**Kick-off: corded robotic cleaner for pool floors**

A large pool-equipment maker wants a floor cleaner to sell through its dealers, and we are to supply it. Owners drop it in, let it run one cycle and lift it out. It cleans floors only, not walls. Plan for 20,000 a year. The contract is renewed yearly, so bought parts should be standard sizes that more than one source makes.

**Cleaning**
- Sweep at least 250 mm in one pass, with no strip missed, at 15 m/min or more.
- Pump at least 15 m³/h through 20 micron cloth, and hold 2.5 litres of debris.
- Turn by itself on the floor.
- Cross drain covers 12 mm high.
- Let the dealer set it for sand or for leaves with a screwdriver.

**Supply and surroundings**
- 24 V, 130 W continuous, from the customer's poolside supply. Its 7 mm floating lead ends in an M12 x 1 plug with a body 16 mm across.
- IP68 at 3 m depth, in chlorinated water up to 32 °C, for 90 minutes at a time. It dries in the sun.

**Handling**
- At most 420 mm long, 480 mm wide and 310 mm high, and 9.5 kg dry without the lead.
- It sinks upright, and lets its water out when lifted.
- Full of water it weighs 190 N. It must bear this when lifted by one hand at one side, or hauled out by its lead.
- The owner empties it without tools and without turning it over. Any cover opened for this bears 40 N at its free edge.
- A child's finger (8.6 mm probe) must not reach the pump's rotor, even with the covers open.

**Service**
- Dealers change wearing parts with a cross-head screwdriver.

---

### What the brief comes down to

Three loads set the structure: 190 N at one grip or at the lead, 40 N on an open lid, and the pump's pressure. I take 6 kPa across a clogged filter, an estimate to be tested. Power sets the motors: 130 W at 24 V is 5.4 A for everything.

In water the robot should weigh very little, or it cannot turn. I aim at about 3 N.

### Layout

| Choice | Taken | Alternative, and why it loses |
|---|---|---|
| Floor contact | Two foam rollers, 88 x 278 mm, tied by a track at each side | Tracks alone touch 2 x 20 mm of floor; sweeping 250 mm would need a brush and its drive as well |
| Steering | Reverse the pump; two side jets turn the robot | A second 38 W drive motor brings the total to 168 W. Two half-size ones fit the supply, but need rollers split in the middle, which leaves a strip |
| Filters | Two baskets, lifted out at the top | Emptying from below means turning over 19 kg when full |
| Motors | One sealed box for both | Two boxes need a wet cable between them, with two more seals |

The rollers stand 284 mm apart, which leaves 196 mm between the foam. The motor box, 86 mm wide over its screw ears, stands in the middle with a basket on each side. Water enters through two floor slots, passes a flap into each basket, goes out through the cloth, rises round the pump's tower and leaves through the top. Above the inlets the baskets hold about 2.7 litres.

### Drive

The gearmotor gives 2 N m at 110 rpm. A 19-tooth pinion, three 20-tooth idlers and a 27-tooth ring bridge the 146 mm to the rear roller:

- Speed: 110 x 19/27 = 77 rpm; on 88 mm foam that is 21 m/min.
- Push: 2 x 27/19 / 0.044 = 65 N before losses.
- Need: drag is about 0.5 x 1000 x 0.8 x 0.116 m² x 0.35² = 6 N. The rest is reserve for grit, hair and gear drag.
- Grip is the real limit: 3 N of weight plus 1000 x 0.0042² / 0.0028 = 6 N of jet thrust through the grille at 15 m³/h gives 9 N at a friction of 1.

A current limit of 2.4 A holds the motor under 3 N m. A tooth then takes 3 / 0.019 = 158 N, or about 31 MPa in acetal, module 2 and 8 mm wide. With the gearbox's own bearing some 15 mm behind it, the 6801 at the pinion carries about 400 N, against roughly 1 kN static.

Each roller turns on a fixed 10 mm stainless axle, on acetal bushes that run wet and need no seals.

### Pump and steering

The pump motor gives 0.25 N m at 2,800 rpm, 73 W. Pumping 15 m³/h against 6 kPa takes 25 W, so an efficiency of 34 % is enough. The 72 mm propeller has 60 mm of pitch, which would move 39 m³/h without slip.

In reverse the inlet flaps shut and the tub's pressure rises to an estimated 2.6 kPa, or 2.5 with what the lids' seams and the drains let out. This opens two nozzles that point opposite ways:

- Jet: 2 x 2,500 x 0.046 x 0.019 x 0.6 = 2.6 N; at 244 mm apart, 0.64 N m.
- Resistance: 3.3 N, a tenth over the aim, x 163 mm mean lever = 0.54 N m at a friction of 1.

A gyroscope ends the turn, which always goes the same way round. The same pressure lifts the lids, so each is hooked into the bridge between them as well as latched.

### Materials and processes

At 20,000 a year nearly everything is injection moulded. That asks for draft (0.5 to 0.75° on most faces), walls near 3 mm, and slides where a feature lies across the pull.

| Pieces | Material | Process |
|---|---|---|
| Chassis, motor box and cover, propeller, hinge posts | PP-GF30 | Moulded; bearing seats then bored |
| Shell, bridge, side panels, grips, nozzles | ASA, for the sun | Moulded |
| Lids | PC | Moulded |
| Bottom plate, intakes, filter baskets | ABS | Moulded |
| Filter covers, corner guards | PP, for the snap hooks | Moulded |
| Gears, end rings, wheels, bushes, guide arms and rollers, catches, corner clips | Acetal | Moulded |
| Tracks | TPU | Moulded as endless loops |
| Axles; idler sleeves | Stainless 316 | Turned; sawn from tube |
| Roller cores | PVC | Extruded, sawn |
| Roller sleeves, floats | Foam | Sawn |
| Flaps; gaskets; filter cloth | EPDM; foam; microfibre fabric | Die-cut |
| Motor plate | Galvanised steel | Stamped |
| Control board | FR4 | Etched, placed |
| Catch and intake springs | Stainless 304 | Coiled |

### Bought parts and wiring

Bearings (6801), lip seals (10 x 24 x 7), the box's 3 mm seal, plugs and screws are standard. The motors' stepped, splined shafts and the lead's moulded bend relief are not.

The lead's plug passes a 20 mm hole in the bridge and screws on to the box. Its bend relief is screwed to the bridge, and slack below keeps any pull off the plug. Inside the box, each motor's leads end in a keyed plug on the board.

### Assembly and service

1. Fit motors, board and seals, and close the box.
2. Screw the box into the chassis; add propeller, trim float, drain flaps and shell.
3. Drop in the filters, screw on the lids, then fit bridge and lead with the lids open.
4. Fit the gears, turn the robot over, and lay the complete rollers in their cradles.
5. Fit guide rollers, tracks, side floats, side panels, grips and guards.
6. Close the underside with the bottom plate and corner clips.

With the corner guards unsnapped, and grips, both side panels and corner clips unscrewed, the rollers lift out with their axles, and foam, bushes and tracks can be changed.

### Check against the brief

- **Sweep 250 mm:** met, 278 mm of unbroken foam. The suction slots span 239 mm and leave 13 mm between them; there and at the ends only the foam works.
- **15 m/min:** geared for 21; to be tested, since grip is only about 1.5 times the drag.
- **15 m³/h through 20 micron:** to be tested.
- **2.5 litres:** met, 2.7.
- **Turning:** to be tested. The margin is under 20 %, and the drain flaps leak while it steers.
- **12 mm covers:** with the foam squeezed 2 mm, the plate clears 17 mm and the clips 15 mm. The intakes clear 12 mm only if lowered less than 5 mm, so their stop nuts end the travel at 4 mm, which leaves 13. The climb is to be tested, on worn foam too, since only 1 mm is spare.
- **Sand or leaves:** to be tested; one screw sets each intake from 17 to 13 mm above the floor, with the foam squeezed, but 13 mm may be too high to lift sand. If so, the intakes need a soft lip that yields to drain covers.
- **24 V, 130 W:** met. While cleaning, the drive needs well under its rated current. With both motors at their ratings (3.8 + 1.6 A) they would take all 130 W, and the board comes on top. The board therefore slows the pump to hold both motors together to 5.3 A, or 127 W, which leaves nearly 3 W for itself; that costs some flow. A wall hit briefly draws more.
- **Lead:** met; the 16 mm plug passes the hole, but the lead needs a bend relief moulded on.
- **IP68 at 3 m:** to be tested.
- **90 minutes at 32 °C:** to be tested; some 33 W of losses stay in the box, and a thermistor stops both motors at 70 °C.
- **Chlorine and sun:** to be tested, the acetal in chlorine above all.
- **Size:** met, 372 x 430 x 279 mm.
- **Mass:** met, 8.25 kg.
- **Sinking upright:** to be tested; air under the filter covers and bridge may need a rock by hand. The 12 mm between the filters' windows and covers alone can hold 0.36 litres, which lifts 3.5 N against 3 N of weight, so both places need vents, the filters' behind water-repellent cloth, since wet cloth this fine holds air back.
- **Draining:** to be tested.
- **190 N at a grip or the lead:** to be tested; two screws carry 95 N each in both cases, before prying. The hand pulls 56 mm above the grip's screws, and what that adds has to be worked out.
- **40 N on an open lid:** not shown yet; about 37 MPa in its hinge necks with the load at the middle, where PC yields at some 60. A load at a corner bears mostly on one hinge, which would see about 74 MPa if it took it all, so the necks must be made stronger. That case must be worked out; it, the posts and the screws are to be tested.
- **Emptying:** met, by one catch and one lid for each filter.
- **Finger probe:** met; 4.8 mm slots above the rotor, 6.3 mm gaps below it.
- **Wearing parts:** missed for the shaft seals and the inlets' and drains' rubber flaps, which need other tools. Screws must replace the flaps' push-on rings, and room for their bosses has to be worked out; for worn seals the dealer must exchange the closed motor unit, which costs more. Foam, bushes and tracks need only the screwdriver if the guards' snap hooks survive being undone, which is to be tested.
- **Standard bought parts:** missed for the two motor shafts and the bend relief, met for bearings, lip seals and screws; second sources for the board's chips and plugs are still to be checked. Will the buyer accept the shafts and the relief to our drawings, from two makers each?
- **20,000 a year:** met by the processes chosen; tooling is not costed.

### Open points

The model below still lacks:

- **Flap screws:** they hold up its release, because they alter the chassis and basket moulds.
- **Air vents:** the filters and bridge need them before release too, or the robot may float.
- **Stronger hinge necks:** the lids need them before release, for a load at a corner.

design.py (build123d, millimetres) builds the pieces and their assembly, and ends with product, the parts list, where each made piece names the folder of its shop programs. Its other words: bodies: what moves as one, the first standing still; joins: how the copies of a body hold; joints: a tree, each at 0 in the pose drawn; stops: copies that meet at the end of a range; couples: gears, screws, belts and cables; followers: pushed along until they touch; rolls: how it runs on the floor; springs: their two ends; cables: drawn only; order: each copy with the way it comes from, and how far; show: about six seconds of the product at work; along: threaded on before the wire is fixed; yearly: how many are made in a year; spec: the ratings, loads, sizes and flows of such a product; drives: what moves each axis. Part 1 of 3:

FILE: design.py
"""Corded, tracked pool-floor robot with two foam rollers, one drive motor and one pump."""
import math
from functools import cache

from build123d import *


# X is travel, Y is across, Z is up from the tracks' tread. Sided pieces are drawn for +Y or +X and turned about Z for the other side.
WALL = 3
GAP = 0.3
DRAFT, PIN_DRAFT = 0.75, 0.55
SLOPE = math.tan(math.radians(DRAFT))
LEAD = 0.5  # lead-in chamfers

# Thread-forming screws: pilot, clearance hole, boss and room for the head
PILOT = {2.9: 2.3, 3.5: 2.8, 4.2: 3.35}
CLEAR = {2.9: 3.2, 3.5: 3.9, 4.2: 4.6}
BOSS = {2.9: 6.6, 3.5: 7.5, 4.2: 8.8}
HEAD_ROOM = {2.9: 7.5, 3.5: 8.2, 4.2: 9.4}

# Skin: half profiles (x, z) from the crown down to the lip
DOME_MIDDLE = [(0, 256), (36, 252), (70, 239), (101, 217), (127, 188), (147, 157), (162, 126), (172, 95), (179, 62)]
DOME_EDGE = [(0, 232), (33, 229), (64, 219), (96, 203), (120, 178), (138, 148), (152, 117), (165, 90), (178, 62)]
EAR_INNER = [(0, 269), (31, 262), (60, 243), (87, 216), (112, 181), (130, 147), (144, 117), (161, 88), (178, 62)]
EAR_OUTER = [(0, 270), (30, 263), (58, 244), (82, 216), (106, 181), (126, 147), (143, 117), (161, 88), (178, 62)]
DOME_Y, EAR_FOOT_Y, EAR_TOP_Y, EAR_END_Y = 160, 163, 186, 202
SKIN_BASE_Z = 25
LIP = [(0, 84), (140, 76), (162, 70)]  # (y, z) along the apron's lower edge
SHELL_END = [(0, 206.5), (60, 206.5), (95, 205.7), (110, 204.2), (126, 202), (135, 195.3), (143, 187), (152, 184.8), (158, 195)]  # in plan, at the foot
SHELL_END_LEAN = 0.02
OPENING_Y, OPENING_Z, OPENING_R, BRIDGE_X = 161, 129.2, 32, 43.8
SEAM = 0.7
LID_X, RIM_GAP = BRIDGE_X + 0.2, 0.1  # close seams, since the pump sucks at them and draws the lids on to the rim
SHELL_SCREW = (92, 167, 183)

# Side panel: its section (y, z) in the middle, and how far it falls back in plan
SIDE = [(193.5, 0), (195.5, 15), (198.5, 45), (198, 68), (193.5, 89), (189, 106), (192, 120), (200, 133), (204.3, 148), (205.6, 172),
        (205.2, 205), (203.8, 240), (201.8, 280)]
SIDE_CROWN = 0.0003
SIDE_BOTTOM_Z, SIDE_TOP_Z = 14.5, 198
BORDER, BORDER_STEP = 9, 0.7
SCOOP = [(64, 13), (61, 21), (53, 25.5), (0, 29)]
BAY_X, BAY_Z, POD_FOOT_Y, POD_FACE_Y, DECK_Y = 102, 71.5, 194, 208, 205
POD_BLEND = 6
POD_FOOT = [(152, 10), (130, 8), (104, 16), (85, 29), (71, 43), (63, 58), (64, 74), (76, 87), (97, 93), (125, 92), (153, 84), (177, 68)]
POD_FACE = [(146, 14), (127, 19), (106, 28.5), (90, 40), (80, 52), (75, 63), (77, 74), (86, 82), (102, 87), (125, 86), (149, 79), (171, 67)]
NOSE, NOSE_LEAN, NOSE_ROUND = (178, 37), 0.15, 0.03  # the nose band's middle at the pod's foot, and how it falls back outward
GUARD_CROWN, GUARD_SLANT, GUARD_R = (136, 215, 48), 22, (290, 100)
GUARD_WALL = 2.2
HOOKS = [((85, 69), 165), ((160, 56), -10), ((152.5, 32), -30)]  # where, and the way the barb points
HOOK_WIDE, HOOK_THICK, BARB, HOOK_CATCH_Y = 5, 1.5, 0.7, 197.5
GUARD_PEGS, GUARD_PEG_D = [(98, 58), (144, 62)], 6
POD_SCREW, POD_SCREW_Y, POST_D = (115.5, 78), 203.5, 10
POCKET = [(0, 254), (24, 249), (52, 232), (80, SIDE_TOP_Z)]
POCKET_BACK_Y, POCKET_LIP_Y, POCKET_HOOK, SILL = 184, 199, 8, 2.2
GRIP_SCREW, LUG_Y, LUG_TOP_Z = (52, 206), POCKET_BACK_Y - 2 * WALL, 215

# Rollers and tracks
AXLE_X, AXLE_Z, AXLE_D = 142, 35, 10
AXLE_Y = DECK_Y - WALL
FOAM_D, FOAM_BORE, FOAM_Y = 88, 47, 139  # the bore is as cut, before it is stretched over the core
STANCE = FOAM_D / 2 - AXLE_Z  # it runs on the foam, which gives 1 to 2 mm; the tracks tie the rollers together and take over at steps
CORE_D, CORE_WALL, CORE_RIB, CORE_RIBS, CORE_SPIGOT = 51, 3.5, 3, 4, 20
COLLAR_R, COLLAR_SLOTS, RING_FLANGE_R, RING_FLANGE_Y, GEAR_Y, GEAR_WIDE = 28, 12, 31, 151, 153.5, 8
WHEEL_Y, WHEEL_FLANGE_Y, WHEEL_END_Y, WHEEL_FLANGE_R = 163.5, 185.5, 189.5, 33
WHEEL_SCREW_R, WHEEL_SCREWS, HUB_D, HUB_LONG, HUB_KEY = 16.5, 3, 18, 6, 2.8
BUSH_D, BUSH_LONG, BUSH_FLANGE, BUSH_KEY = 14, 8, 2, (17.4, 3, 1.8)
RING_BUSH_Y = WHEEL_Y - HUB_LONG - BUSH_FLANGE - 0.2
AXLE_TAP, AXLE_DRILL = 10, 13
TRACK_Y, TRACK_WIDE, TRACK_R, BAND, RIB = 165, 20, 30, 3, 2
WHEEL_TEETH, TRACK_TEETH = 16, 62
TOOTH, TOOTH_WIDE, TRACK_STRETCH = 3, 10, 1  # the loop is moulded so much smaller all round than it lies on its wheels
GUIDE_X, GUIDE_Z, GUIDE_PIN = 47, 20, (70, 15.5)
GUIDE_R = GUIDE_Z - RIB - BAND
ARM_Y, ARM_THICK, STUB_D, STUB_END_Y = 158.5, 3.5, 9, 180
WASHER_D, WASHER_THICK = 12, 1

# Gear train on the +Y side
MODULE, BACKLASH = 2, 0.3
PINION_TEETH, IDLER_TEETH, RING_TEETH = 19, 20, 27
DRIVE_Z, MIDDLE_IDLER_ANGLE = 68, 35
GEAR_HUB_Y, IDLER_Y, IDLER_HUB, DRIVE_SHAFT_Y = 151, GEAR_Y + 1, 12, 160
SLEEVE = (10, 12, IDLER_HUB + 2 * GAP)  # bore, outside, length
SLEEVE_Y, IDLER_WASHER = GEAR_HUB_Y - GAP, (4.3, 15, 1.2)

# Chassis
TUB_WALL, TUB_X, TUB_Y, TUB_R = 3, 92.3, 148.3, 11.3
PLATE_Z, FLOOR_Z = 10, 34
FLARE = [(93, 54), (123, 84), (190, 96)]
SHELF_X, RIB_THICK = 168, 2.4
CRADLE_R, CRADLE_LOW_Z, CRADLE_END_X = COLLAR_R + 0.8, 27, 150
BULKHEAD_X, SHELF_DRAIN = 115.5, (124, 92.5)
DRAIN, DRAIN_SIZE, FLAP_PEG = (44, 48), (36, 14), 14
SKIRT_VENT_X, SKIRT_VENT_HIGH, RIM_VENT, RIM_VENT_D = (9, 25), 8, (123.5, 170), 10

# Bottom plate, intakes and corner clips
PLATE_X, PLATE_Y, PLATE_R = 89, 145, 8
TAB_X, TAB_SEAM_Y, TAB_Y = 29, 153.5, 162
PLATE_SCREWS, PLATE_SEAT_Z = [(82, 10), (-82, -10), (0, 149)], 13
SLOT_AT, SLOT = (69, -63), (24, 113)
INTAKE_WALL, INTAKE_FLANGE, INTAKE_HIGH, INTAKE_TRAVEL = 2, 5, 23, 4  # lowered 5 mm or more, an intake would catch on a 12 mm drain cover
LUG_X, LUG_R, LUG_HIGH, LUG_SEAT = 40, 9, 6, 3.3
SPRING_SEAT_Z, INSERT_LONG, INSERT_Z, CAP_Z = 26, 6, 32.5, 49.5
ADJUSTERS = [(s * LUG_X, s * SLOT_AT[1]) for s in (1, -1)]
INTAKE_SPRING = (6.2, 7.6, SPRING_SEAT_Z - PLATE_Z - LUG_HIGH)  # bore, outside, fitted length
CLIP_Z, CLIP_THICK, CLIP_SCREW, CLIP_TOP_Z = 8, 3, (98, 143), 13
CLIP = [(82, 162.5), (122, 162.5), (122, 153), (115, 152), (115, 140), (106, 140), (102, 134), (82, 134)]
FLOAT_AT, FLOAT = (39, 72), (68, 132, FLOOR_Z - PLATE_Z - WALL)
SIDE_FLOAT = [(150.6, 111), (178, 111), (196, 145), (196, 176), (150.6, 176)]  # its section (y, z)
SIDE_FLOAT_X, SIDE_FLOAT_MITRE = 139, 28  # half its length at the foot

# Sealed motor unit
BOX_X, BOX_Y, BOX_Z, BOX_R = 28, (-118, 133), (42, 94), 6
BOX_WALL, BOX_FLANGE, BOX_FLANGE_THICK, BOX_EAR_X = 3, 8, 5.5, 38.5
CORD, GROOVE_OUT, GROOVE_WIDE, GROOVE_DEEP = 3, 4, 3.8, 2.3
COVER_SCREW_Y, UNIT_SCREW_Y = (-112, -40, 0, 40, 127), (-80, 84)
SPLINES, SPLINE_D = 8, (6.4, 7.9)
BEARING, SEAL = (12, 21, 5), (10, 24, 7)  # bore, outside, width
NOSE_D, MOTOR_PILOT_D, PILOT_HIGH, BEARING_AT = 29, 18, 2, 2.5
SEAL_AT = BEARING_AT + BEARING[2] + 1
GEARMOTOR_D, GEARMOTOR_LONG, GEARMOTOR_PCD = 42, 105, 35
NOSE_Y = BOX_Y[1] - 0.41  # inside the leaning end wall
DRIVE_Y, MOTOR_PLATE, MOTOR_PLATE_TOP_Z, STAND_OFF_X, SADDLE_Y = 124.5, 2, 90, 19.5, 34
MOTOR_THREAD = 8
PUMP_D, PUMP_LONG, PUMP_PCD, PUMP_Z = 52, 85, 38, 183
PROPELLER_Z, PROPELLER_D, PROPELLER_HIGH, BLADES, BLADE_PITCH = 210, 72, 15, 3, 60
BLADE_CHORDS, BLADE_THICK = [(5, 4), (13, 8), (21, 12.5), (29, 16.5), (37, 18)], 2.4  # (radius, half chord)
DUCT_Z, GRILLE_BARS, GRILLE_SLOTS, GRILLE_SLOT, GRILLE_RIB = 205, 12, 5, 4.8, 1.4
GUARD_FINS, GUARD_FIN_R = 24, (24.5, 31)
CABLE_Y, CABLE_D, SOCKET_HIGH, SOCKET_SEAL, SOCKET_GAP, PLUG_HIGH = -88, 7, 13, (16, 22, 1.5), 1.2, 36
RELIEF_Y, RELIEF_Z, RELIEF_HIGH, RELIEF_HOLE, RELIEF_FLANGE, RELIEF_SCREW_X = -64, 238, 31, 20, (46, 24, 4), 17
TRIM_WIDE, TRIM_Y, TRIM_TOP_Z, TRIM_MITRE = (56, 82), (31.1, 132), 212, 8
BOARD, BOARD_Y, BOARD_Z, BOARD_HOLE = (50, 100, 1.6), -61, 53, (20.5, 45.5)
BOARD_TOP_Z = BOARD_Z + BOARD[2]
CONNECTORS, CONNECTOR, POLES = [(0, -43), (-9, 43), (9, 43)], (7.9, 8.5, 16), 3.96  # supply, drive, pump
BRIDGE_SCREW, BRIDGE_SEAT_Z, NOTCH_X = (20, 153.8), 223, 32

# Steering nozzles on the bridge; the one at +Y points to +X
NOZZLE_Y, NOZZLE_Z, NOZZLE_X, NOZZLE_WALL, NOZZLE_R, MOUTH = 122, 241, (-34, 32), 2, 90, (46, 19)
NOZZLE_SCREWS, NOZZLE_SEAT_Z = [(-26.5, 0), (24, -29)], 4
NOZZLE_PORT_X, NOZZLE_PORT, NOZZLE_PORT_PITCH, NOZZLE_FLAP_X, NOZZLE_FLAP_WIDE = 6, (36, 12), 14, (-33, 27), 44

# Lids, catches and filters
HINGE_X, HINGE_Z, HINGE_Y, HINGE_PIN, PIN_LONG, KNUCKLE_R, LID_SWING = 158, 108, 54, 4, 12, 4.2, 72
NECK_R, NECK_WIDE, NECK_THICK, NECK_DROP, FORK, POST_THICK, STOP_R = 21.9, 10, 2.8, 2.6, 7.8, 4.2, 17.5
FOOT_X, FOOT_WIDE, FOOT_SCREW, FOOT_SEAT_Z = (138, 160), 30, (146, 11), 87
STOP = Vector(HINGE_X, 0, HINGE_Z) + Vector(-STOP_R, 0, HINGE_PIN / 2 - NECK_DROP).rotate(Axis.Y, LID_SWING)  # where the open lid's arms lie
LID_PINS = [(HINGE_X, HINGE_Z), (STOP.X, STOP.Z)]
CATCH_Z, CATCH_Y, CATCH_END_X, CATCH_TRAVEL, CATCH_POST, CATCH_SPRING_X = 222, 40, 86, 5, (58, 30), 70
CATCH_SPRING = (5, 6.2, CATCH_SPRING_X - LID_X - 2.1)
TONGUE_X, TONGUE_THICK, TONGUE_RAMP, TONGUE_SLOPE, CATCH_PLAY = 39.6, 3.5, 2, 0.25, 0.1
KEEPER_Z = CATCH_Z + TONGUE_THICK + 0.2
SEAM_HOOK, SEAM_HOOK_Y, SEAM_NECK, SEAM_ANGLE, SEAM_PLAY = 4, (43, 144), 2.2, 38, 0.1
LID_FLANGE_X, LID_FLANGE_Z, LID_SKIRT, SKIRT_THICK, SKIRT_PLAY = LID_X + 2, 210, [(102, 178), (130, 192)], 1.4, 0.45
BLEED, BLEED_D = (50, 47), 2
BASKET_WALL, BASKET_Y, BASKET_X, BASKET_TOP_X, BASKET_TOP_Z = 2.4, 137, (47.5, 86), (46.2, 108), 168
GASKET_WIDE, GASKET_THICK, GASKET_SQUEEZE = 2.4, 4, 1
BASKET_Z = FLOOR_Z + TUB_WALL + GASKET_THICK - GASKET_SQUEEZE
FIN_Z = CATCH_Z - WALL - 0.1  # the shut lid bears on it
CHIMNEY_Z, WINDOW_Z, WINDOWS, BASKET_GUIDE_X, BASKET_PLAY = 58, (66, 156), (6, 2), 70, 0.4
BAR_RIB, COVER_LIP, COVER_PLAY = (3.8, 5), (2.2, 3), 0.25  # the rib at its foot, and its depth; the lip's reach from the wall, and its height
CLOTH, FLAP_THICK, FLAP_HOLE = (256, 100, 1), 1.5, 3
INLET_THICK, INLET_NOTCH = 2, (6.5, 5.1, 1)  # the notch's width, depth and corner radius

X, Y, Z = Vector(1, 0, 0), Vector(0, 1, 0), Vector(0, 0, 1)
HALVES = [Location(), Rot(0, 0, 180)]  # front and rear, or the +Y and -Y sides
BOTTOM = (Align.CENTER, Align.CENTER, Align.MIN)


# ---------------------------------------------------------------- features that many pieces share

def across(y):
    """The plane at y on which a sketch is drawn in (x, z); its normal is -Y."""
    return Plane.XZ.offset(-y)


def block(x, y, z):
    """A block between two values along each axis."""
    x, y, z = sorted(x), sorted(y), sorted(z)
    return Solid.make_box(x[1] - x[0], y[1] - y[0], z[1] - z[0], Plane((x[0], y[0], z[0])))


def pin(at, way, d, length, draft=0):
    """A round boss or hole from a point; with draft it narrows along its way."""
    plane = Plane(at, z_dir=way)
    if not draft:
        return Solid.make_cylinder(d / 2, length, plane)
    return Solid.make_cone(d / 2, d / 2 - length * math.tan(math.radians(draft)), length, plane)


def lead_in(at, way, d, size=LEAD):
    """The chamfer at the mouth of a hole."""
    return Solid.make_cone(d / 2 + size, d / 2 - size, 2 * size, Plane(at, z_dir=way))


def pilot(at, way, screw, depth):
    """The blind hole for a thread-forming screw."""
    return [pin(at, way, PILOT[screw] + 0.1, depth, PIN_DRAFT), lead_in(at, way, PILOT[screw] + 0.1, 0.4)]


def pad(at, size, r, z0, z1, spread=0):
    """A block with round corners and the given size at z0; each side moves out by spread for each mm toward z1."""
    wires = []
    for z, more in ((z0, 0), (z1, spread * abs(z1 - z0))):
        wire = Wire.make_rect(size[0] + 2 * more, size[1] + 2 * more, Plane((*at, z)))
        wires.append(wire.fillet_2d(r + more, wire.vertices()) if r else wire)
    return Solid.make_loft(wires, True) if spread else Solid.extrude(Face(wires[0]), Z * (z1 - z0))


def oval(d, slot, z0, z1, spread=0):
    """A round boss or hole on Z, or one that is so much longer along X; spread as for a pad."""
    with BuildSketch(Plane.XY.offset(z0)) as s:
        if slot:
            SlotCenterToCenter(slot, d)
        else:
            Circle(d / 2)
    wire = s.sketch.wire()
    return Solid.make_loft([wire, Pos(0, 0, z1 - z0) * (wire.offset_2d(spread * abs(z1 - z0)) if spread else wire)], True)


def prism(points, plane, depth):
    """A polygon on a plane, drawn out along its normal."""
    return Solid.extrude(Face(Wire.make_polygon([plane.from_local_coords(p) for p in points])), plane.z_dir * depth)


def turned(points):
    """A profile (r, z) revolved about Z."""
    return Solid.revolve(Face(Wire.make_polygon([(r, 0, z) for r, z in points])), 360, Axis.Z)


def both(points):
    """A half outline that starts on the centre line, with its mirror image before it."""
    return [(-a, b) for a, b in points[:0:-1]] + list(points)


def corners(x, y):
    return [(sx * x, sy * y) for sx in (1, -1) for sy in (1, -1)]


def ring_of(r, count, start=0):
    return [(r * math.cos(a), r * math.sin(a)) for a in (math.radians(start + 360 * k / count) for k in range(count))]


def curve(points):
    return Edge.make_spline([Vector(p) for p in points], parameters=[float(k) for k in range(len(points))])


def tub_profile(inset):
    """Half of the tub's section (x, z) from its floor to the end of its shelf, or so far inside it."""
    bottom = FLOOR_Z + inset
    (x1, z1), (x2, z2), (x3, z3) = FLARE
    return [(TUB_X + SLOPE * (bottom - PLATE_Z) - inset, bottom), (x1 - inset, z1 + 0.42 * inset), (x2 - 0.48 * inset, z2 + 0.93 * inset), (x3, z3 + inset)]


def shelf_z(x):
    """The top of the sloping shelf over a roller."""
    (x0, z0), (x1, z1) = tub_profile(TUB_WALL)[2:]
    return z0 + (x - x0) * (z1 - z0) / (x1 - x0)


def wall_y(z):
    """The outer face of the tub's side wall, which leans by its draft."""
    return TUB_Y + SLOPE * (z - PLATE_Z)


# ---------------------------------------------------------------- the skin, from which shell, lids, bridge and panels are cut

def skin_points(y):
    """The skin's profile at y: a dome that sweeps up into an ear at each side."""
    y = abs(y)
    t = min(max((y - EAR_FOOT_Y) / (EAR_TOP_Y - EAR_FOOT_Y), 0), 1)
    rise, bulge, out = t ** 3 * (10 - 15 * t + 6 * t * t), (y / DOME_Y) ** 2, (y - EAR_TOP_Y) / (EAR_END_Y - EAR_TOP_Y)
    half = [tuple((m + (e - m) * bulge) * (1 - rise) + (i + (o - i) * out) * rise for m, e, i, o in zip(*row))
            for row in zip(DOME_MIDDLE, DOME_EDGE, EAR_INNER, EAR_OUTER)]
    return both(half)


def skin_inside(y, depth):
    """The same profile, so far under the surface."""
    def sunk(k, v):
        row, a, b = skin_points(v), skin_points(v - 0.1)[k], skin_points(v + 0.1)[k]
        p, q = row[max(k - 1, 0)], row[min(k + 1, len(row) - 1)]
        normal = Vector(q[0] - p[0], 0, q[1] - p[1]).cross(Vector(b[0] - a[0], 0.2, b[1] - a[1])).normalized()
        return Vector(row[k][0], v, row[k][1]) - normal * depth

    points = []
    for k in range(2 * len(DOME_MIDDLE) - 1):
        low, high = y - depth, y + depth
        for _ in range(14):
            middle = (low + high) / 2
            low, high = (middle, high) if sunk(k, middle).Y < y else (low, middle)
        points.append(sunk(k, low))
    return [(p.X, p.Z) for p in points]


def skin_section(y, depth, at=None):
    points = [(x, y if at is None else at, z) for x, z in skin_inside(abs(y), depth)]
    first, last = points[0], points[-1]
    foot = [last, (*last[:2], SKIN_BASE_Z - depth), (*first[:2], SKIN_BASE_Z - depth), first]
    return Wire([curve(points), *(Edge.make_line(a, b) for a, b in zip(foot, foot[1:]))])


@cache
def dome(depth=0):
    """The middle of the skin, between the ears."""
    return Solid.make_loft([skin_section(y, depth) for y in (-EAR_FOOT_Y, 0, EAR_FOOT_Y)])


@cache
def skin(depth=0):
    ear = Solid.make_loft([skin_section(y, depth) for y in range(EAR_FOOT_Y, EAR_END_Y + 4, 2)])
    return dome(depth).fuse(ear, ear.mirror(Plane.XZ))


@cache
def side(depth=0):
    """All that lies inboard of the side panel's surface, or so far under it."""
    wires = []
    for x in (-190, 0, 190):
        points = []
        for k, (y, z) in enumerate(SIDE):
            a, b = SIDE[max(k - 1, 0)], SIDE[min(k + 1, len(SIDE) - 1)]
            points.append((x, y - SIDE_CROWN * x * x - depth * math.hypot(1, (b[0] - a[0]) / (b[1] - a[1])), z))
        back = [points[-1], (x, 150 - depth, points[-1][2]), (x, 150 - depth, points[0][2]), points[0]]
        wires.append(Wire([Edge.make_spline([Vector(p) for p in points]), *(Edge.make_line(a, b) for a, b in zip(back, back[1:]))]))
    return Solid.make_loft(wires)


@cache
def ear_outline(inset):
    """The ear's outline, so far inside its surface, drawn out along Y."""
    return Solid.extrude(Face(skin_section(EAR_END_Y, inset, at=140)), Y * 80)


def opening(inset=0):
    """The opening in the shell that takes both lids and the bridge."""
    half = [(OPENING_Y - inset + SLOPE * (z - DOME_MIDDLE[0][1]), z) for z in (OPENING_Z + inset, 320)]
    wire = Wire.make_polygon([(-200, y, z) for y, z in half + [(-y, z) for y, z in half[::-1]]])
    return Solid.extrude(Face(wire.fillet_2d(OPENING_R - inset, wire.vertices())), X * 400)


def pod_rim(y):
    t = (y - POD_FOOT_Y) / (POD_FACE_Y - POD_FOOT_Y)
    return [Vector(a[0] + (b[0] - a[0]) * t, y, a[1] + (b[1] - a[1]) * t) for a, b in zip(POD_FOOT, POD_FACE)]


def nose_point(y, depth):
    """The middle of the nose band at y, or so far behind it."""
    out = max(y - POD_FOOT_Y, 0)
    back = NOSE_LEAN * (y - POD_FOOT_Y) + NOSE_ROUND * out * out + depth * math.hypot(1, NOSE_LEAN + 2 * NOSE_ROUND * out)
    return Vector(NOSE[0] - back, y, NOSE[1] + back / 4)


def pod(y0, y1, inset=0, open_nose=False):
    """The egg-shaped pod over a wheel; it narrows outward."""
    wires, front = [], -1 if open_nose else inset
    for y in (y0 + (y1 - y0) * k / 5 for k in range(6)):
        rim, points = pod_rim(y), []
        for k, p in enumerate(rim):
            along = (rim[min(k + 1, len(rim) - 1)] - rim[max(k - 1, 0)]).normalized()
            points.append(p + along.cross(-Y) * inset * 1.2 + along * front * 1.2 * ((k == 0) - (k == len(rim) - 1)))
        wires.append(Wire([curve(points), curve([points[-1], nose_point(y, front), points[0]])]))
    return Solid.make_loft(wires)


def nose(depth):
    """All that lies ahead of the nose band's face, or so far behind it."""
    wires = []
    for y in range(178, 212, 6):
        rim = pod_rim(y)
        along = (rim[-1] - rim[0]).normalized()
        low, top = rim[0] + along.cross(Y) * depth * 1.6, rim[-1] + along.cross(Y) * depth * 1.6
        ends = [top, top + Z * 12, top + Z * 12 + X * 40, low - Z * 12 + X * 60, low - Z * 12, low]
        wires.append(Wire([curve([low, nose_point(y, depth), top]), *(Edge.make_line(a, b) for a, b in zip(ends, ends[1:]))]))
    return Solid.make_loft(wires)


@cache
def crown(depth=0):
    """The doubly curved face of a corner guard: part of a torus."""
    long, short = GUARD_R
    slant = math.radians(GUARD_SLANT)
    centre = Vector(GUARD_CROWN) - Y * long
    return Solid.make_torus(long - short, short - depth, Plane(centre, x_dir=-Y, z_dir=(math.sin(slant), 0, math.cos(slant))))


def hook_plane(at, angle):
    """Local axes of a guard's hook: x the way of its barb, z outward, from the middle of the robot."""
    return Plane((at[0], 0, at[1]), x_dir=(math.cos(math.radians(angle)), 0, math.sin(math.radians(angle))), z_dir=Y)


def hook_window(at, angle):
    """The window through which the mould forms the top of a guard's barb."""
    return hook_plane(at, angle) * pad((1.2, 0), (2.4, HOOK_WIDE + 0.6), 0, HOOK_CATCH_Y, 230, 0.011)


# ---------------------------------------------------------------- covers

def under_lip():
    """The room under the aprons' lower edge."""
    with BuildPart() as p:
        with BuildSketch(Plane.YZ):
            with BuildLine():
                lip = Spline(both(LIP))
                Polyline(lip @ 1, (260, LIP[-1][1]), (260, 0), (-260, 0), (-260, LIP[-1][1]), lip @ 0)
            make_face()
        extrude(amount=240, both=True)
    return p.part


@cache
def make_shell():
    x, y, z = SHELL_SCREW
    with BuildPart() as p:
        add(skin())
        add(skin(WALL), mode=Mode.SUBTRACT)
        with BuildSketch(Plane.XY.offset(SKIN_BASE_Z - 10), mode=Mode.PRIVATE) as beyond:
            with BuildLine():
                edge = Spline(both(SHELL_END[:-1]))
                x1, y1 = SHELL_END[-1]
                Polyline(edge @ 1, (x1, y1), (190, y1), (190, 230), (-190, 230), (-190, y1), (-x1, y1), edge @ 0)
            make_face()
        end = Solid.extrude(beyond.sketch.face(), Vector(0, -SHELL_END_LEAN, 1) * 280)
        add([end, end.mirror(Plane.XZ)], mode=Mode.SUBTRACT)
        add([under_lip(), opening()], mode=Mode.SUBTRACT)
        # Four bosses stand on the chassis' shelves
        for at in corners(x, y):
            hole, mouth = pilot((*at, z), Z, 4.2, 40)
            add(pin((*at, z), Z, BOSS[4.2], 40, -DRAFT).intersect(skin(WALL / 2)).solid())
            add([hole.intersect(skin(WALL + GAP)).solid(), mouth], mode=Mode.SUBTRACT)
    return p.part


def panel_face():
    """The raised middle of the side panel, inside its border and above the scoop."""
    with BuildPart() as p:
        add(ear_outline(WALL + GAP + BORDER))
        add(block((-BAY_X, BAY_X), (140, 220), (0, BAY_Z)))
        with BuildSketch(across(220)):
            with BuildLine():
                edge = Spline(both(SCOOP[::-1]))
                Line(edge @ 0, edge @ 1)
            make_face()
        extrude(amount=80, mode=Mode.SUBTRACT)
    return p.part


def pods(*sizes):
    one = pod(*sizes)
    return [one, one.mirror(Plane.YZ)]


def pod_hollows():
    return pods(180, DECK_Y - WALL, WALL - 0.5, True)


def blended_pod():
    """Half of the side, with its pod blended into it."""
    with BuildPart() as p:
        add([side(), pod(178, DECK_Y)])
        add(block((0, 168), (160, 220), (13, 290)), mode=Mode.INTERSECT)
        fillet([e for e in p.edges() if e.length > 100 and 40 < e.center().X < BAY_X and 178 < e.center().Y < 201 and 20 < e.center().Z < 110], POD_BLEND)
        add(pod(178, DECK_Y))
    return p.part


@cache
def make_side_panel():
    with BuildPart() as p:
        add(blended_pod())
        mirror(about=Plane.YZ)
        add(block((-190, 190), (170, 220), (5, 270)) - [side(BORDER_STEP), panel_face(), *pods(176, 206, -POD_BLEND)], mode=Mode.SUBTRACT)
        add([side(WALL + BORDER_STEP / 2), *pod_hollows()], mode=Mode.SUBTRACT)
        # Outline: inside the shell's rim above, clear of the wheels below; only the pods reach beyond it
        with BuildPart(mode=Mode.INTERSECT):
            add(ear_outline(WALL + GAP))
            add(block((-190, 190), (140, 220), (0, BAY_Z)), mode=Mode.SUBTRACT)
            add(block((-BAY_X, BAY_X), (140, 220), (SIDE_BOTTOM_Z, BAY_Z)))
            add([block((s * BAY_X, s * 190), (POD_FOOT_Y, 220), (0, 100)) for s in (1, -1)])
            add(block((-190, 190), (140, 220), (SIDE_TOP_Z, 290)), mode=Mode.SUBTRACT)
        band = nose(GUARD_WALL + 1.2)
        add([band, band.mirror(Plane.YZ)], mode=Mode.SUBTRACT)
        # The hand pocket's sill
        sill = [(LUG_Y, SIDE_TOP_Z + GAP), (LUG_Y, SIDE_TOP_Z - SILL + 0.6), (206, SIDE_TOP_Z - SILL - GAP), (206, SIDE_TOP_Z - 0.05)]
        plan = across(LUG_Y) * pad((0, SIDE_TOP_Z), (2 * (POCKET[-1][0] + WALL), 20), 0, 0, -30, SLOPE)
        add((prism(sill, Plane.YZ.offset(-100), 200) & plan).intersect(side(WALL - BORDER_STEP)).solid())
        for s in (1, -1):
            # Socket for the axle
            foot = WHEEL_END_Y + BUSH_FLANGE + 0.4
            axle = (s * AXLE_X, foot, AXLE_Z)
            add(pin(axle, Y, AXLE_D + 4.6, AXLE_Y - foot + 1, -DRAFT))
            add([pin(axle, Y, AXLE_D + 0.25, AXLE_Y - foot, PIN_DRAFT), lead_in(axle, Y, AXLE_D + 0.25, 0.9), pin(axle, Y, 4.4, 20)], mode=Mode.SUBTRACT)
            # Socket for the chassis' post: the one by the gears is round and sets their mesh, the other is a slot
            floor, slot = POD_SCREW_Y - WALL, 1.2 * (s > 0)
            post = Plane((s * POD_SCREW[0], 0, POD_SCREW[1]), x_dir=X, z_dir=Y)
            add(post * oval(POST_D + 4.4, slot, floor - 5, AXLE_Y + 1, SLOPE) + post * pad((0, -POST_D / 2 - 3), (RIB_THICK, 5.2), 0, floor - 2, AXLE_Y + 1, SLOPE))
            add([post * cut for cut in (oval(POST_D + 0.1, slot, floor, floor - 5, 0.01), oval(POST_D + 0.1, slot, floor - 4.4, floor - 5.1, 1),
                                        oval(CLEAR[4.2], slot, floor, DECK_Y), oval(HEAD_ROOM[4.2], slot, POD_SCREW_Y, DECK_Y + 1))], mode=Mode.SUBTRACT)
            # Lug behind the hand pocket, and holes for the guard's pegs
            x, z = s * GRIP_SCREW[0], GRIP_SCREW[1]
            add(block((x - 8, x + 8), (LUG_Y, LUG_Y + WALL), (SIDE_TOP_Z - 1, LUG_TOP_Z)))
            add(pin((x, LUG_Y, z), Y, CLEAR[4.2], WALL), mode=Mode.SUBTRACT)
            for x, z in GUARD_PEGS:
                add([pin((s * x, DECK_Y, z), -Y, GUARD_PEG_D + 0.2, WALL + 1), lead_in((s * x, DECK_Y, z), -Y, GUARD_PEG_D + 0.2)], mode=Mode.SUBTRACT)
            # Slots with a catch lip for the guard's hooks
            for (x, z), angle in HOOKS:
                plane = hook_plane((s * x, z), angle if s > 0 else 180 - angle)
                half = HOOK_WIDE / 2 + GAP
                add(plane * block((0.15, 1.65), (-half, half), (HOOK_CATCH_Y + 0.1, DECK_Y - 1)))
                add(plane * block((-HOOK_THICK - 1.2, 0.15), (-half, half), (HOOK_CATCH_Y, DECK_Y + 1)), mode=Mode.SUBTRACT)
    return p.part


@cache
def make_guard():
    with BuildPart() as p:
        add(pod(POD_FOOT_Y, 216))
        add(crown(), mode=Mode.INTERSECT)
        add(pod(POD_FOOT_Y - 0.5, 214, GUARD_WALL).intersect(crown(GUARD_WALL)).solid(), mode=Mode.SUBTRACT)
        add(block((50, 190), (190, DECK_Y), (0, 100)) - nose(GUARD_WALL + 0.8), mode=Mode.SUBTRACT)
        # Three snap hooks, each under its moulding window
        for at, angle in HOOKS:
            plane, tip = hook_plane(at, angle), HOOK_CATCH_Y - 3
            leg = [(-HOOK_THICK - 0.3, 216), (-HOOK_THICK, tip), (-0.5, tip), (0.15 + BARB, HOOK_CATCH_Y - 0.6), (0.15 + BARB, 216)]
            hook = prism(leg, across(HOOK_WIDE), 2 * HOOK_WIDE) & pad((0, 0), (10, HOOK_WIDE), 0, tip, 216, 0.011)
            add((plane * hook).intersect(crown(GUARD_WALL / 2)).solid())
            add(hook_window(at, angle), mode=Mode.SUBTRACT)
        # Two hollow pegs take a rub along the guard off the hooks
        for x, z in GUARD_PEGS:
            peg = turned([(1.6, 0), (GUARD_PEG_D / 2 - LEAD, 0), (GUARD_PEG_D / 2, LEAD), (GUARD_PEG_D / 2 + 0.16, 16), (1.44, 16)])
            add((Plane((x, AXLE_Y - 2, z), z_dir=Y) * peg).intersect(crown(GUARD_WALL / 2)).solid())
    return p.part


@cache
def make_mirrored_guard():
    with BuildPart() as p:
        add(mirror(make_guard(), Plane.YZ, mode=Mode.PRIVATE))
    return p.part


def arch(*sections):
    """The hand pocket's arch through sections of (y, how much higher its crown is, how far outside it)."""
    wires, (wide, sill), high = [], POCKET[-1], POCKET[0][1] - POCKET[-1][1]
    for y, rise, out in sections:
        points = [(x * (1 + 1.2 * out / wide), y, sill + (z - sill) * (1 + (rise + out) / high)) for x, z in both(POCKET)]
        wires.append(Wire([curve(points), Edge.make_line(points[-1], points[0])]))
    return Solid.make_loft(wires, True)


def pocket_walls():
    """The room between the pocket's back and its lip, which narrows upward for the mould's slide."""
    plan = (0, (POCKET_BACK_Y + POCKET_LIP_Y) / 2)
    return pad(plan, (200, POCKET_LIP_Y - POCKET_BACK_Y), 0, GRIP_SCREW[1], 290, -0.01) + pad(plan, (200, POCKET_LIP_Y - POCKET_BACK_Y), 0, GRIP_SCREW[1], 160, 0.01)


def pocket():
    """The roof rises behind the lip, so that the fingers hook in"""
    return arch((POCKET_BACK_Y - 1, POCKET_HOOK - 6, GAP), (POCKET_BACK_Y + 4, POCKET_HOOK, GAP), (POCKET_LIP_Y + 1, POCKET_HOOK, GAP)) & pocket_walls()


@cache
def make_grip():
    with BuildPart() as p:
        add(side(BORDER_STEP))
        add(side(WALL + BORDER_STEP), mode=Mode.SUBTRACT)
        add(ear_outline(WALL + GAP), mode=Mode.INTERSECT)
        hood = arch((POCKET_BACK_Y - WALL, POCKET_HOOK - 7, WALL), (POCKET_BACK_Y + WALL, POCKET_HOOK, WALL), (206, POCKET_HOOK, WALL + GAP))
        add(hood.intersect(side(WALL / 2 + BORDER_STEP)).solid())
        add(prism([(166, 0), (206, 0), (206, SIDE_TOP_Z + GAP), (166, SIDE_TOP_Z + GAP + 0.6)], Plane.YZ.offset(-190), 380), mode=Mode.SUBTRACT)
        add([pocket(), arch((POCKET_LIP_Y - 2, 0, -GAP), (208, 0, GAP))], mode=Mode.SUBTRACT)
        add([pin((s * GRIP_SCREW[0], LUG_Y, GRIP_SCREW[1]), Y, CLEAR[4.2], 8) for s in (1, -1)], mode=Mode.SUBTRACT)
    return p.part


# ---------------------------------------------------------------- top: bridge, nozzles, lids and catches

def nozzle_seat(s, out, z0, z1, spread):
    """The plan of a nozzle's flat seat, or so far outside it."""
    near, far = NOZZLE_Y + NOZZLE_SCREWS[1][1] - 5, NOZZLE_Y + MOUTH[0] / 2 + NOZZLE_WALL + 0.5
    return pad((0, s * (near + far) / 2), (2 * (1 - NOZZLE_X[0] + out), far - near + 2 * out), 4.5 + out, z0, z1, spread)


def relief_well(out, z0):
    return Pos(0, RELIEF_Y) * oval(RELIEF_FLANGE[1] + 1 + 2 * out, RELIEF_FLANGE[0] - RELIEF_FLANGE[1], z0, 262, 0.05)


def dome_z(x, y, depth=0):
    return max(point.Z for point, _ in dome(depth).find_intersection_points(Axis((x, y, 0), Z)))


def seam_plans(out, end):
    """The plan of a lid's two hooks, or so far outside it and so much longer at each end."""
    near, far = SEAM_HOOK_Y
    return [pad((LID_X, s * (near + far) / 2), (2 * (SEAM_HOOK + 0.5 + out), far - near + 2 * end), 0, LID_FLANGE_Z, 260, 0.01) for s in (1, -1)]


def seam_hooks(play=0, end=0):
    """A lid's hooks, or with play their grooves. The flanks lie along the swing: the lid lifts freely, but cannot be drawn toward its hinge."""
    slope, reach = math.tan(math.radians(SEAM_ANGLE)), SEAM_HOOK + 2 * play
    neck = SEAM_NECK + play * math.hypot(1, slope)
    section = [(1, 5), (-8, 5), (-8, -neck - reach * slope), (-reach, -neck - reach * slope), (1, slope - neck)]
    wires = [Pos(LID_X, y, dome_z(LID_X, y)) * Wire.make_polygon([(x, 0, z) for x, z in section]) for y in (-DOME_Y, 0, DOME_Y)]
    return [Solid.make_loft(wires).intersect(plan).solid() for plan in seam_plans(2 * play, end)]


@cache
def make_bridge():
    duct = PROPELLER_D + 2
    with BuildPart() as p:
        # The skin, with a flat seat for each nozzle that is sunk at one side and raised at the other
        add([dome(), *(nozzle_seat(s, 0.1, NOZZLE_Z, 215, 0.03) for s in (1, -1))])
        add([nozzle_seat(s, 0.4, NOZZLE_Z, 260, 0.05) for s in (1, -1)], mode=Mode.SUBTRACT)
        add(dome(WALL) + [nozzle_seat(s, -WALL, NOZZLE_Z - WALL, 215, 0.03) for s in (1, -1)]
            - [nozzle_seat(s, WALL, NOZZLE_Z - WALL, 260, 0.05) for s in (1, -1)], mode=Mode.SUBTRACT)
        add(block((-BRIDGE_X, BRIDGE_X), (SEAM - OPENING_Y, OPENING_Y - SEAM), (200, 260)), mode=Mode.INTERSECT)
        for half in HALVES:
            seat = half * Pos(0, NOZZLE_Y, NOZZLE_Z)
            add([seat * pin((*at, -1), -Z, BOSS[2.9], 10, DRAFT) for at in NOZZLE_SCREWS])
            add([seat * hole for at in NOZZLE_SCREWS for hole in pilot((*at, 0), -Z, 2.9, 9)]
                + [seat * pad((NOZZLE_PORT_X, k * NOZZLE_PORT_PITCH), NOZZLE_PORT, 2, -WALL - 0.1, 1) for k in (-1, 0, 1)], mode=Mode.SUBTRACT)
        # Flanges down both edges, tied to the duct, carry the cable's pull and are the catches' keepers; a rib holds the trim float down
        ribs = [pad(at, (2.2, 130), 0, KEEPER_Z, 260, 0.01) for at in corners(BRIDGE_X - 1.5, 80)]
        ribs += [pad(at, (6, 2.2), 0, KEEPER_Z + 1, 260, 0.01) for at in corners(BRIDGE_X - 4.5, 17)]
        add([rib.intersect(dome(WALL / 2)).solid() for rib in ribs])
        # Grooves for the lids' hooks, each in a channel behind the flange
        behind = pad((0, 0), (2 * (BRIDGE_X - 1), 400), 0, LID_FLANGE_Z, 260, 0.01)
        channels = [(plan & behind).intersect(dome(WALL / 2)).solid() - dome(3 * WALL) for plan in seam_plans(2.4, 2.8)]
        add([half * channel for half in HALVES for channel in channels])
        add([half * groove for half in HALVES for groove in seam_hooks(SEAM_PLAY, SEAM)], mode=Mode.SUBTRACT)
        rib = pad((0, 69), (1.6, 60), 0, TRIM_TOP_Z - 1, 260, 0.009).intersect(dome(WALL / 2)).solid()
        add(rib - nozzle_seat(1, WALL / 2, NOZZLE_Z - WALL / 2, 260, 0.05))
        # Outlet duct; no child's finger passes the slots of its grille
        add(pin((0, 0, DUCT_Z), Z, duct + 2 * WALL - 1, 60, -DRAFT).intersect(dome(WALL / 2)).solid())
        add([pin((0, 0, DUCT_Z), Z, duct + 0.6, 60, 1).intersect(dome(WALL + GAP)).solid(), lead_in((0, 0, DUCT_Z), Z, duct + 0.6)], mode=Mode.SUBTRACT)
        with BuildSketch(Plane.XY.offset(244)):
            for r in (duct / 2 - 0.7 - k * (GRILLE_SLOT + GRILLE_RIB) for k in range(GRILLE_SLOTS)):
                Circle(r)
                Circle(r - GRILLE_SLOT, mode=Mode.SUBTRACT)
            with PolarLocations(duct / 4, GRILLE_BARS):
                Rectangle(duct / 2, GRILLE_RIB + 0.2, mode=Mode.SUBTRACT)
        extrude(amount=14, mode=Mode.SUBTRACT)
        # A baffle fills the notch in each of the tub's walls
        add([pad((0, s * (wall_y(BRIDGE_SEAT_Z) - TUB_WALL / 2)), (2 * (NOTCH_X - GAP), 2), 0, BRIDGE_SEAT_Z + 0.1, 240, SLOPE).intersect(dome(WALL / 2)).solid()
             for s in (1, -1)])
        # Wells for four screws and for the cable's bend relief, whose hole passes the plug
        for at in corners(*BRIDGE_SCREW):
            add(pin((*at, BRIDGE_SEAT_Z), Z, 11.4, 20, -PIN_DRAFT).intersect(dome(WALL / 2)).solid())
            add([pin((*at, BRIDGE_SEAT_Z + WALL), Z, HEAD_ROOM[3.5] - 0.6, 20, -PIN_DRAFT), pin((*at, BRIDGE_SEAT_Z), Z, CLEAR[3.5], 5)], mode=Mode.SUBTRACT)
        seat = Pos(0, RELIEF_Y, RELIEF_Z)
        add([relief_well(2.4, RELIEF_Z - WALL).intersect(dome(WALL / 2)).solid(), *(seat * pin((s * RELIEF_SCREW_X, 0, -1), -Z, BOSS[3.5], 12, DRAFT) for s in (1, -1))])
        add([relief_well(0, RELIEF_Z), seat * pin((0, 0, 0), -Z, RELIEF_HOLE, 5), seat * lead_in((0, 0, 0), -Z, RELIEF_HOLE),
             *(seat * hole for s in (1, -1) for hole in pilot((s * RELIEF_SCREW_X, 0, 0), -Z, 3.5, 11))], mode=Mode.SUBTRACT)
    return p.part


def nozzle_body(inset, floor):
    """A nozzle's hood and its flat tail, or the room so far inside them."""
    back, front = NOZZLE_X
    top = MOUTH[1] + NOZZLE_WALL
    roof = pin((front, -40, top - NOZZLE_R), Y, 2 * (NOZZLE_R - inset), 80) + block((-60, 60), (-40, 40), (-1, floor))
    reach = 4 * inset  # the room runs out through the mouth and the tail
    return roof & pad(((back + front) / 2, 0), (front - back + 2 * reach, MOUTH[0] + 2 * (NOZZLE_WALL - inset)), 0, 0, top + 1, -SLOPE)


@cache
def make_nozzle():
    """When the pump runs backward, the water lifts the flap and leaves level through the mouth."""
    tail, ear = NOZZLE_SCREWS
    with BuildPart() as p:
        add(nozzle_body(0, NOZZLE_SEAT_Z))
        fillet([e for e in p.edges() if e.length > 40 and abs(e.center().Y) > MOUTH[0] / 2 and e.center().Z > 10], 1.5)
        add(nozzle_body(NOZZLE_WALL, FLAP_THICK - 0.2), mode=Mode.SUBTRACT)  # the tail nips the flap
        add([pin((*tail, 0), Z, BOSS[2.9] - 0.8, 2), pad((ear[0], ear[1] + 1), (8, 9), 2, 0, NOZZLE_SEAT_Z, -SLOPE)])
        add([pin((*at, 0), Z, CLEAR[2.9], NOZZLE_SEAT_Z) for at in NOZZLE_SCREWS], mode=Mode.SUBTRACT)
    return p.part


@cache
def make_nozzle_flap():
    with BuildPart() as p:
        with BuildSketch():
            with Locations((sum(NOZZLE_FLAP_X) / 2, 0)):
                RectangleRounded(NOZZLE_FLAP_X[1] - NOZZLE_FLAP_X[0], NOZZLE_FLAP_WIDE, 3)
            with Locations(NOZZLE_SCREWS[0]):
                Circle(BOSS[2.9] / 2 - GAP, mode=Mode.SUBTRACT)
        extrude(amount=FLAP_THICK)
    return p.part

def catch_notch(out=0):
    """The notch in the lid in which the catch slides."""
    return pad((80, 0), (100, 2 * (CATCH_Y + GAP + out)), 0, CATCH_Z - out, 270, SLOPE)


def hinge_arm(y0, y1):
    """The foot of a goose neck with its eye; its upper edge meets the stop pin."""
    back, top = HINGE_X - NECK_R - NECK_WIDE, HINGE_Z - NECK_DROP
    low = top - NECK_WIDE
    outline = [(back, top + 2.8), (back, low + 4), (back + 4, low), (HINGE_X - 12, low), (HINGE_X + 2.2, HINGE_Z - 3.5), (HINGE_X - 2.2, HINGE_Z + 3.5),
               (HINGE_X - 12, top), (back + NECK_WIDE + 2.4, top), (back + NECK_WIDE - 0.4, top + 2.8)]
    return prism(outline, across(y1), y1 - y0) + pin((HINGE_X, y0, HINGE_Z), Y, 2 * KNUCKLE_R, y1 - y0)


def goose_neck(y):
    """It reaches round the apron's edge, so that the hinge lies out of sight."""
    back, top, axis = HINGE_X - NECK_R - NECK_WIDE, HINGE_Z - NECK_DROP, (HINGE_X, y - 5, HINGE_Z)
    with BuildPart() as p:
        add(block((back, HINGE_X), (y - 5, y + 5), (top, 190)))
        add(pin(axis, Y, 2 * NECK_R, 10), mode=Mode.SUBTRACT)
        add(hinge_arm(y - 5, y + 5))
        add(pad((back + 21, y), (40, NECK_THICK), 0, top - NECK_WIDE, 190, 0.009), mode=Mode.INTERSECT)
        add(dome(WALL / 2), mode=Mode.INTERSECT)
        add(pin(axis, Y, HINGE_PIN + 0.3, 10), mode=Mode.SUBTRACT)
    return p.part


@cache
def make_lid():
    """While the pump steers, the tub's pressure lifts it: the catch holds it down, and its hooks tie it to the bridge."""
    hooks = seam_hooks()
    with BuildPart() as p:
        add(dome())
        add(dome(WALL) - catch_notch(WALL) - hooks, mode=Mode.SUBTRACT)
        add(opening(SEAM), mode=Mode.INTERSECT)
        add([block((-200, LID_X), (-170, 170), (0, 300)) - hooks, catch_notch()], mode=Mode.SUBTRACT)
        # A flange under the top edge holds the corners down, and a skirt inside each of the tub's walls shuts the seam there; two holes let the air out
        low, end = LID_SKIRT[0][1], LID_SKIRT[1][0]
        y = wall_y(low) - TUB_WALL - SKIRT_PLAY - SKIRT_THICK / 2
        outline = prism([(LID_FLANGE_X, 260), (LID_FLANGE_X, LID_FLANGE_Z), *LID_SKIRT, (end, 260)], across(170), 340)
        ribs = [outline & pad((0, s * y), (300, SKIRT_THICK), 0, low, 260, 0.009) for s in (1, -1)]
        ribs.append(pad((LID_FLANGE_X, 0), (1.8, 2 * y), 0, LID_FLANGE_Z, 260, 0.009) - catch_notch(WALL / 2))
        add([rib.intersect(dome(WALL / 2)).solid() for rib in ribs])
        add([pin((BLEED[0], s * BLEED[1], 235), Z, BLEED_D, 20) for s in (1, -1)], mode=Mode.SUBTRACT)
        add([goose_neck(s * HINGE_Y + t * FORK / 2) for s, t in corners(1, 1)])
        # Trough for the catch's spring, and slots that limit its travel
        add(block((CATCH_SPRING_X - 16, CATCH_SPRING_X + 2), (-5.2, 5.2), (CATCH_Z - 1, CATCH_Z + 3)))
        add(block((CATCH_SPRING_X - 17, CATCH_SPRING_X), (-3.4, 3.4), (CATCH_Z, CATCH_Z + 4)), mode=Mode.SUBTRACT)
        add(pad((CATCH_SPRING_X + 1.2, 0), (2.4, 6), 0, CATCH_Z, CATCH_Z + 6.5, -SLOPE))
        with BuildSketch(Plane.XY.offset(CATCH_Z - 5)):
            with Locations(*[(CATCH_POST[0] + CATCH_TRAVEL / 2, s * CATCH_POST[1]) for s in (1, -1)]):
                SlotCenterToCenter(CATCH_TRAVEL - 0.3, BOSS[2.9] + 0.4)
        extrude(amount=6, mode=Mode.SUBTRACT)
    return p.part


@cache
def make_hinge_post():
    """It is pinned into the lid's fork on the bench, and then screwed to the shelf from below."""
    back, front = FOOT_X
    foot = [(back, shelf_z(back)), (front, shelf_z(front)), (front, shelf_z(front) + WALL), (back, shelf_z(back) + WALL)]
    blade = [*foot[:3], (HINGE_X + 4.6, HINGE_Z - 2), (HINGE_X + 4.6, HINGE_Z + 1), (STOP.X + 3, STOP.Z + 4), (STOP.X - 3.5, STOP.Z + 4), (back + 1, HINGE_Z), foot[3]]
    with BuildPart() as p:
        add([prism(foot, across(FOOT_WIDE / 2), FOOT_WIDE), prism(blade, across(3), 6) & pad((0, 0), (400, POST_THICK), 0, FOOT_SEAT_Z, 135, -0.009)])
        for at in ((FOOT_SCREW[0], s * FOOT_SCREW[1]) for s in (1, -1)):
            add(pin((*at, shelf_z(at[0]) + 1.5), Z, BOSS[3.5], 11, DRAFT))
            add(pin((*at, FOOT_SEAT_Z), Z, PILOT[3.5] + 0.2, 14.5, PIN_DRAFT), mode=Mode.SUBTRACT)
        for x, z in LID_PINS:
            add([pin((x, -3, z), Y, HINGE_PIN - 0.04, 6), *(lead_in((x, s * POST_THICK / 2, z), Y * -s, HINGE_PIN, 0.6) for s in (1, -1))], mode=Mode.SUBTRACT)
    return p.part


def catch_body(inset=0, below=0):
    back = LID_X
    size = (CATCH_END_X - back - 2 * inset, 2 * (CATCH_Y - inset))
    return pad(((back + CATCH_END_X) / 2, 0), size, 3 - inset / 2, CATCH_Z + CATCH_PLAY - below, 260, -SLOPE).intersect(dome(inset)).solid()


def finger_pocket(out=0):
    return pad((59, 0), (14 + 2 * out, 40 + 2 * out), 4 + out, CATCH_Z + 10 - out, 260, 2 * SLOPE)


@cache
def make_catch():
    low, wall = CATCH_Z + CATCH_PLAY, 2
    with BuildPart() as p:
        add(catch_body())
        add(catch_body(wall, 1) - finger_pocket(wall), mode=Mode.SUBTRACT)
        add(finger_pocket(), mode=Mode.SUBTRACT)
        # Two tongues: the keepers push them back as the lid shuts, and their sloping tips catch before it is home; the keepers then lie on the flat
        top = CATCH_Z + TONGUE_THICK
        tip = top - TONGUE_SLOPE * TONGUE_RAMP
        tongue = [(BRIDGE_X + 2, low), (TONGUE_X + 2, low), (TONGUE_X, tip - 0.8), (TONGUE_X, tip), (TONGUE_X + TONGUE_RAMP, top), (BRIDGE_X + 2, top)]
        add([prism(tongue, across(y), 16) for y in (34, -18)])
        for s in (1, -1):
            foot = (CATCH_POST[0], s * CATCH_POST[1], CATCH_Z - WALL - CATCH_PLAY)
            add(pin(foot, Z, BOSS[2.9], 40, -PIN_DRAFT).intersect(dome(wall / 2)).solid())
            add(pilot(foot, Z, 2.9, 21), mode=Mode.SUBTRACT)
    return p.part


# ---------------------------------------------------------------- gear train layout

def meet(a, ra, b, rb):
    """The upper of the two points at ra from a and rb from b."""
    d = math.dist(a, b)
    along = (ra * ra - rb * rb + d * d) / (2 * d)
    up = math.sqrt(ra * ra - along * along)
    ux, uz = (b[0] - a[0]) / d, (b[1] - a[1]) / d
    return a[0] + along * ux - up * uz, a[1] + along * uz + up * ux


LAST_IDLER = (-AXLE_X + MODULE * (RING_TEETH + IDLER_TEETH) / 2, AXLE_Z)
MIDDLE_IDLER = (LAST_IDLER[0] + MODULE * IDLER_TEETH * math.cos(math.radians(MIDDLE_IDLER_ANGLE)),
                AXLE_Z + MODULE * IDLER_TEETH * math.sin(math.radians(MIDDLE_IDLER_ANGLE)))
FIRST_IDLER = meet(MIDDLE_IDLER, MODULE * IDLER_TEETH, (0, DRIVE_Z), MODULE * (PINION_TEETH + IDLER_TEETH) / 2)
IDLERS = [FIRST_IDLER, MIDDLE_IDLER, LAST_IDLER]


def gear_turns():
    """How far the pinion and each idler are turned so that their teeth mesh with the rear roller's."""
    train = [((-AXLE_X, AXLE_Z), RING_TEETH), *((at, IDLER_TEETH) for at in IDLERS[::-1]), ((0, DRIVE_Z), PINION_TEETH)]
    turns = [0]
    for (a, za), (b, zb) in zip(train, train[1:]):
        way = math.degrees(math.atan2(a[1] - b[1], b[0] - a[0]))
        turns.append((way + 180 + 180 / zb - (turns[-1] - way) * za / zb) % (360 / zb))
    return turns[:0:-1]


# ---------------------------------------------------------------- chassis and underside

def tub(inset=0, top=260):
    """The tub above its floor, or so far inside it; the dome cuts its top off."""
    bottom, half = FLOOR_Z + inset, [*tub_profile(inset), (FLARE[-1][0], top)]
    lean = [(wall_y(bottom) - inset, bottom), (wall_y(top) - inset, top)]
    return (prism(half + [(-x, z) for x, z in half[::-1]], across(170), 340)
            & prism(lean + [(-y, z) for y, z in lean[::-1]], Plane.YZ.offset(-200), 400))


def pairs(points):
    """Points of the front half and their like in the rear half, turned about Z."""
    return [(s * x, s * y) for x, y in points for s in (1, -1)]


def cheek_y(x):
    """The inner face of a cradle's cheek, which has draft toward the roller."""
    return TUB_Y - TUB_WALL + 0.01 * (x - 98)


def cheek_plate(sx, sy):
    """The slab of a cradle's cheek: its outer face is the side wall's."""
    lean = [(0, 0), (sy * wall_y(0), 0), (sy * wall_y(120), 120), (0, 120)]
    plan = [(88, cheek_y(88)), (188, cheek_y(188)), (188, 160), (88, 160)]
    return prism(lean, Plane.YZ.offset(-200), 400) & prism([(sx * x, sy * y) for x, y in plan], Plane.XY, 120)


POST_SCREWS = [(x, y + s * FOOT_SCREW[1]) for x, y in corners(FOOT_SCREW[0], HINGE_Y) for s in (1, -1)]


def skirt_room():
    """The room inside the skirt, under the tub's floor."""
    return pad((0, 0), (2 * (TUB_X - TUB_WALL), 2 * (TUB_Y - TUB_WALL)), TUB_R - TUB_WALL, PLATE_Z, FLOOR_Z, -0.01)
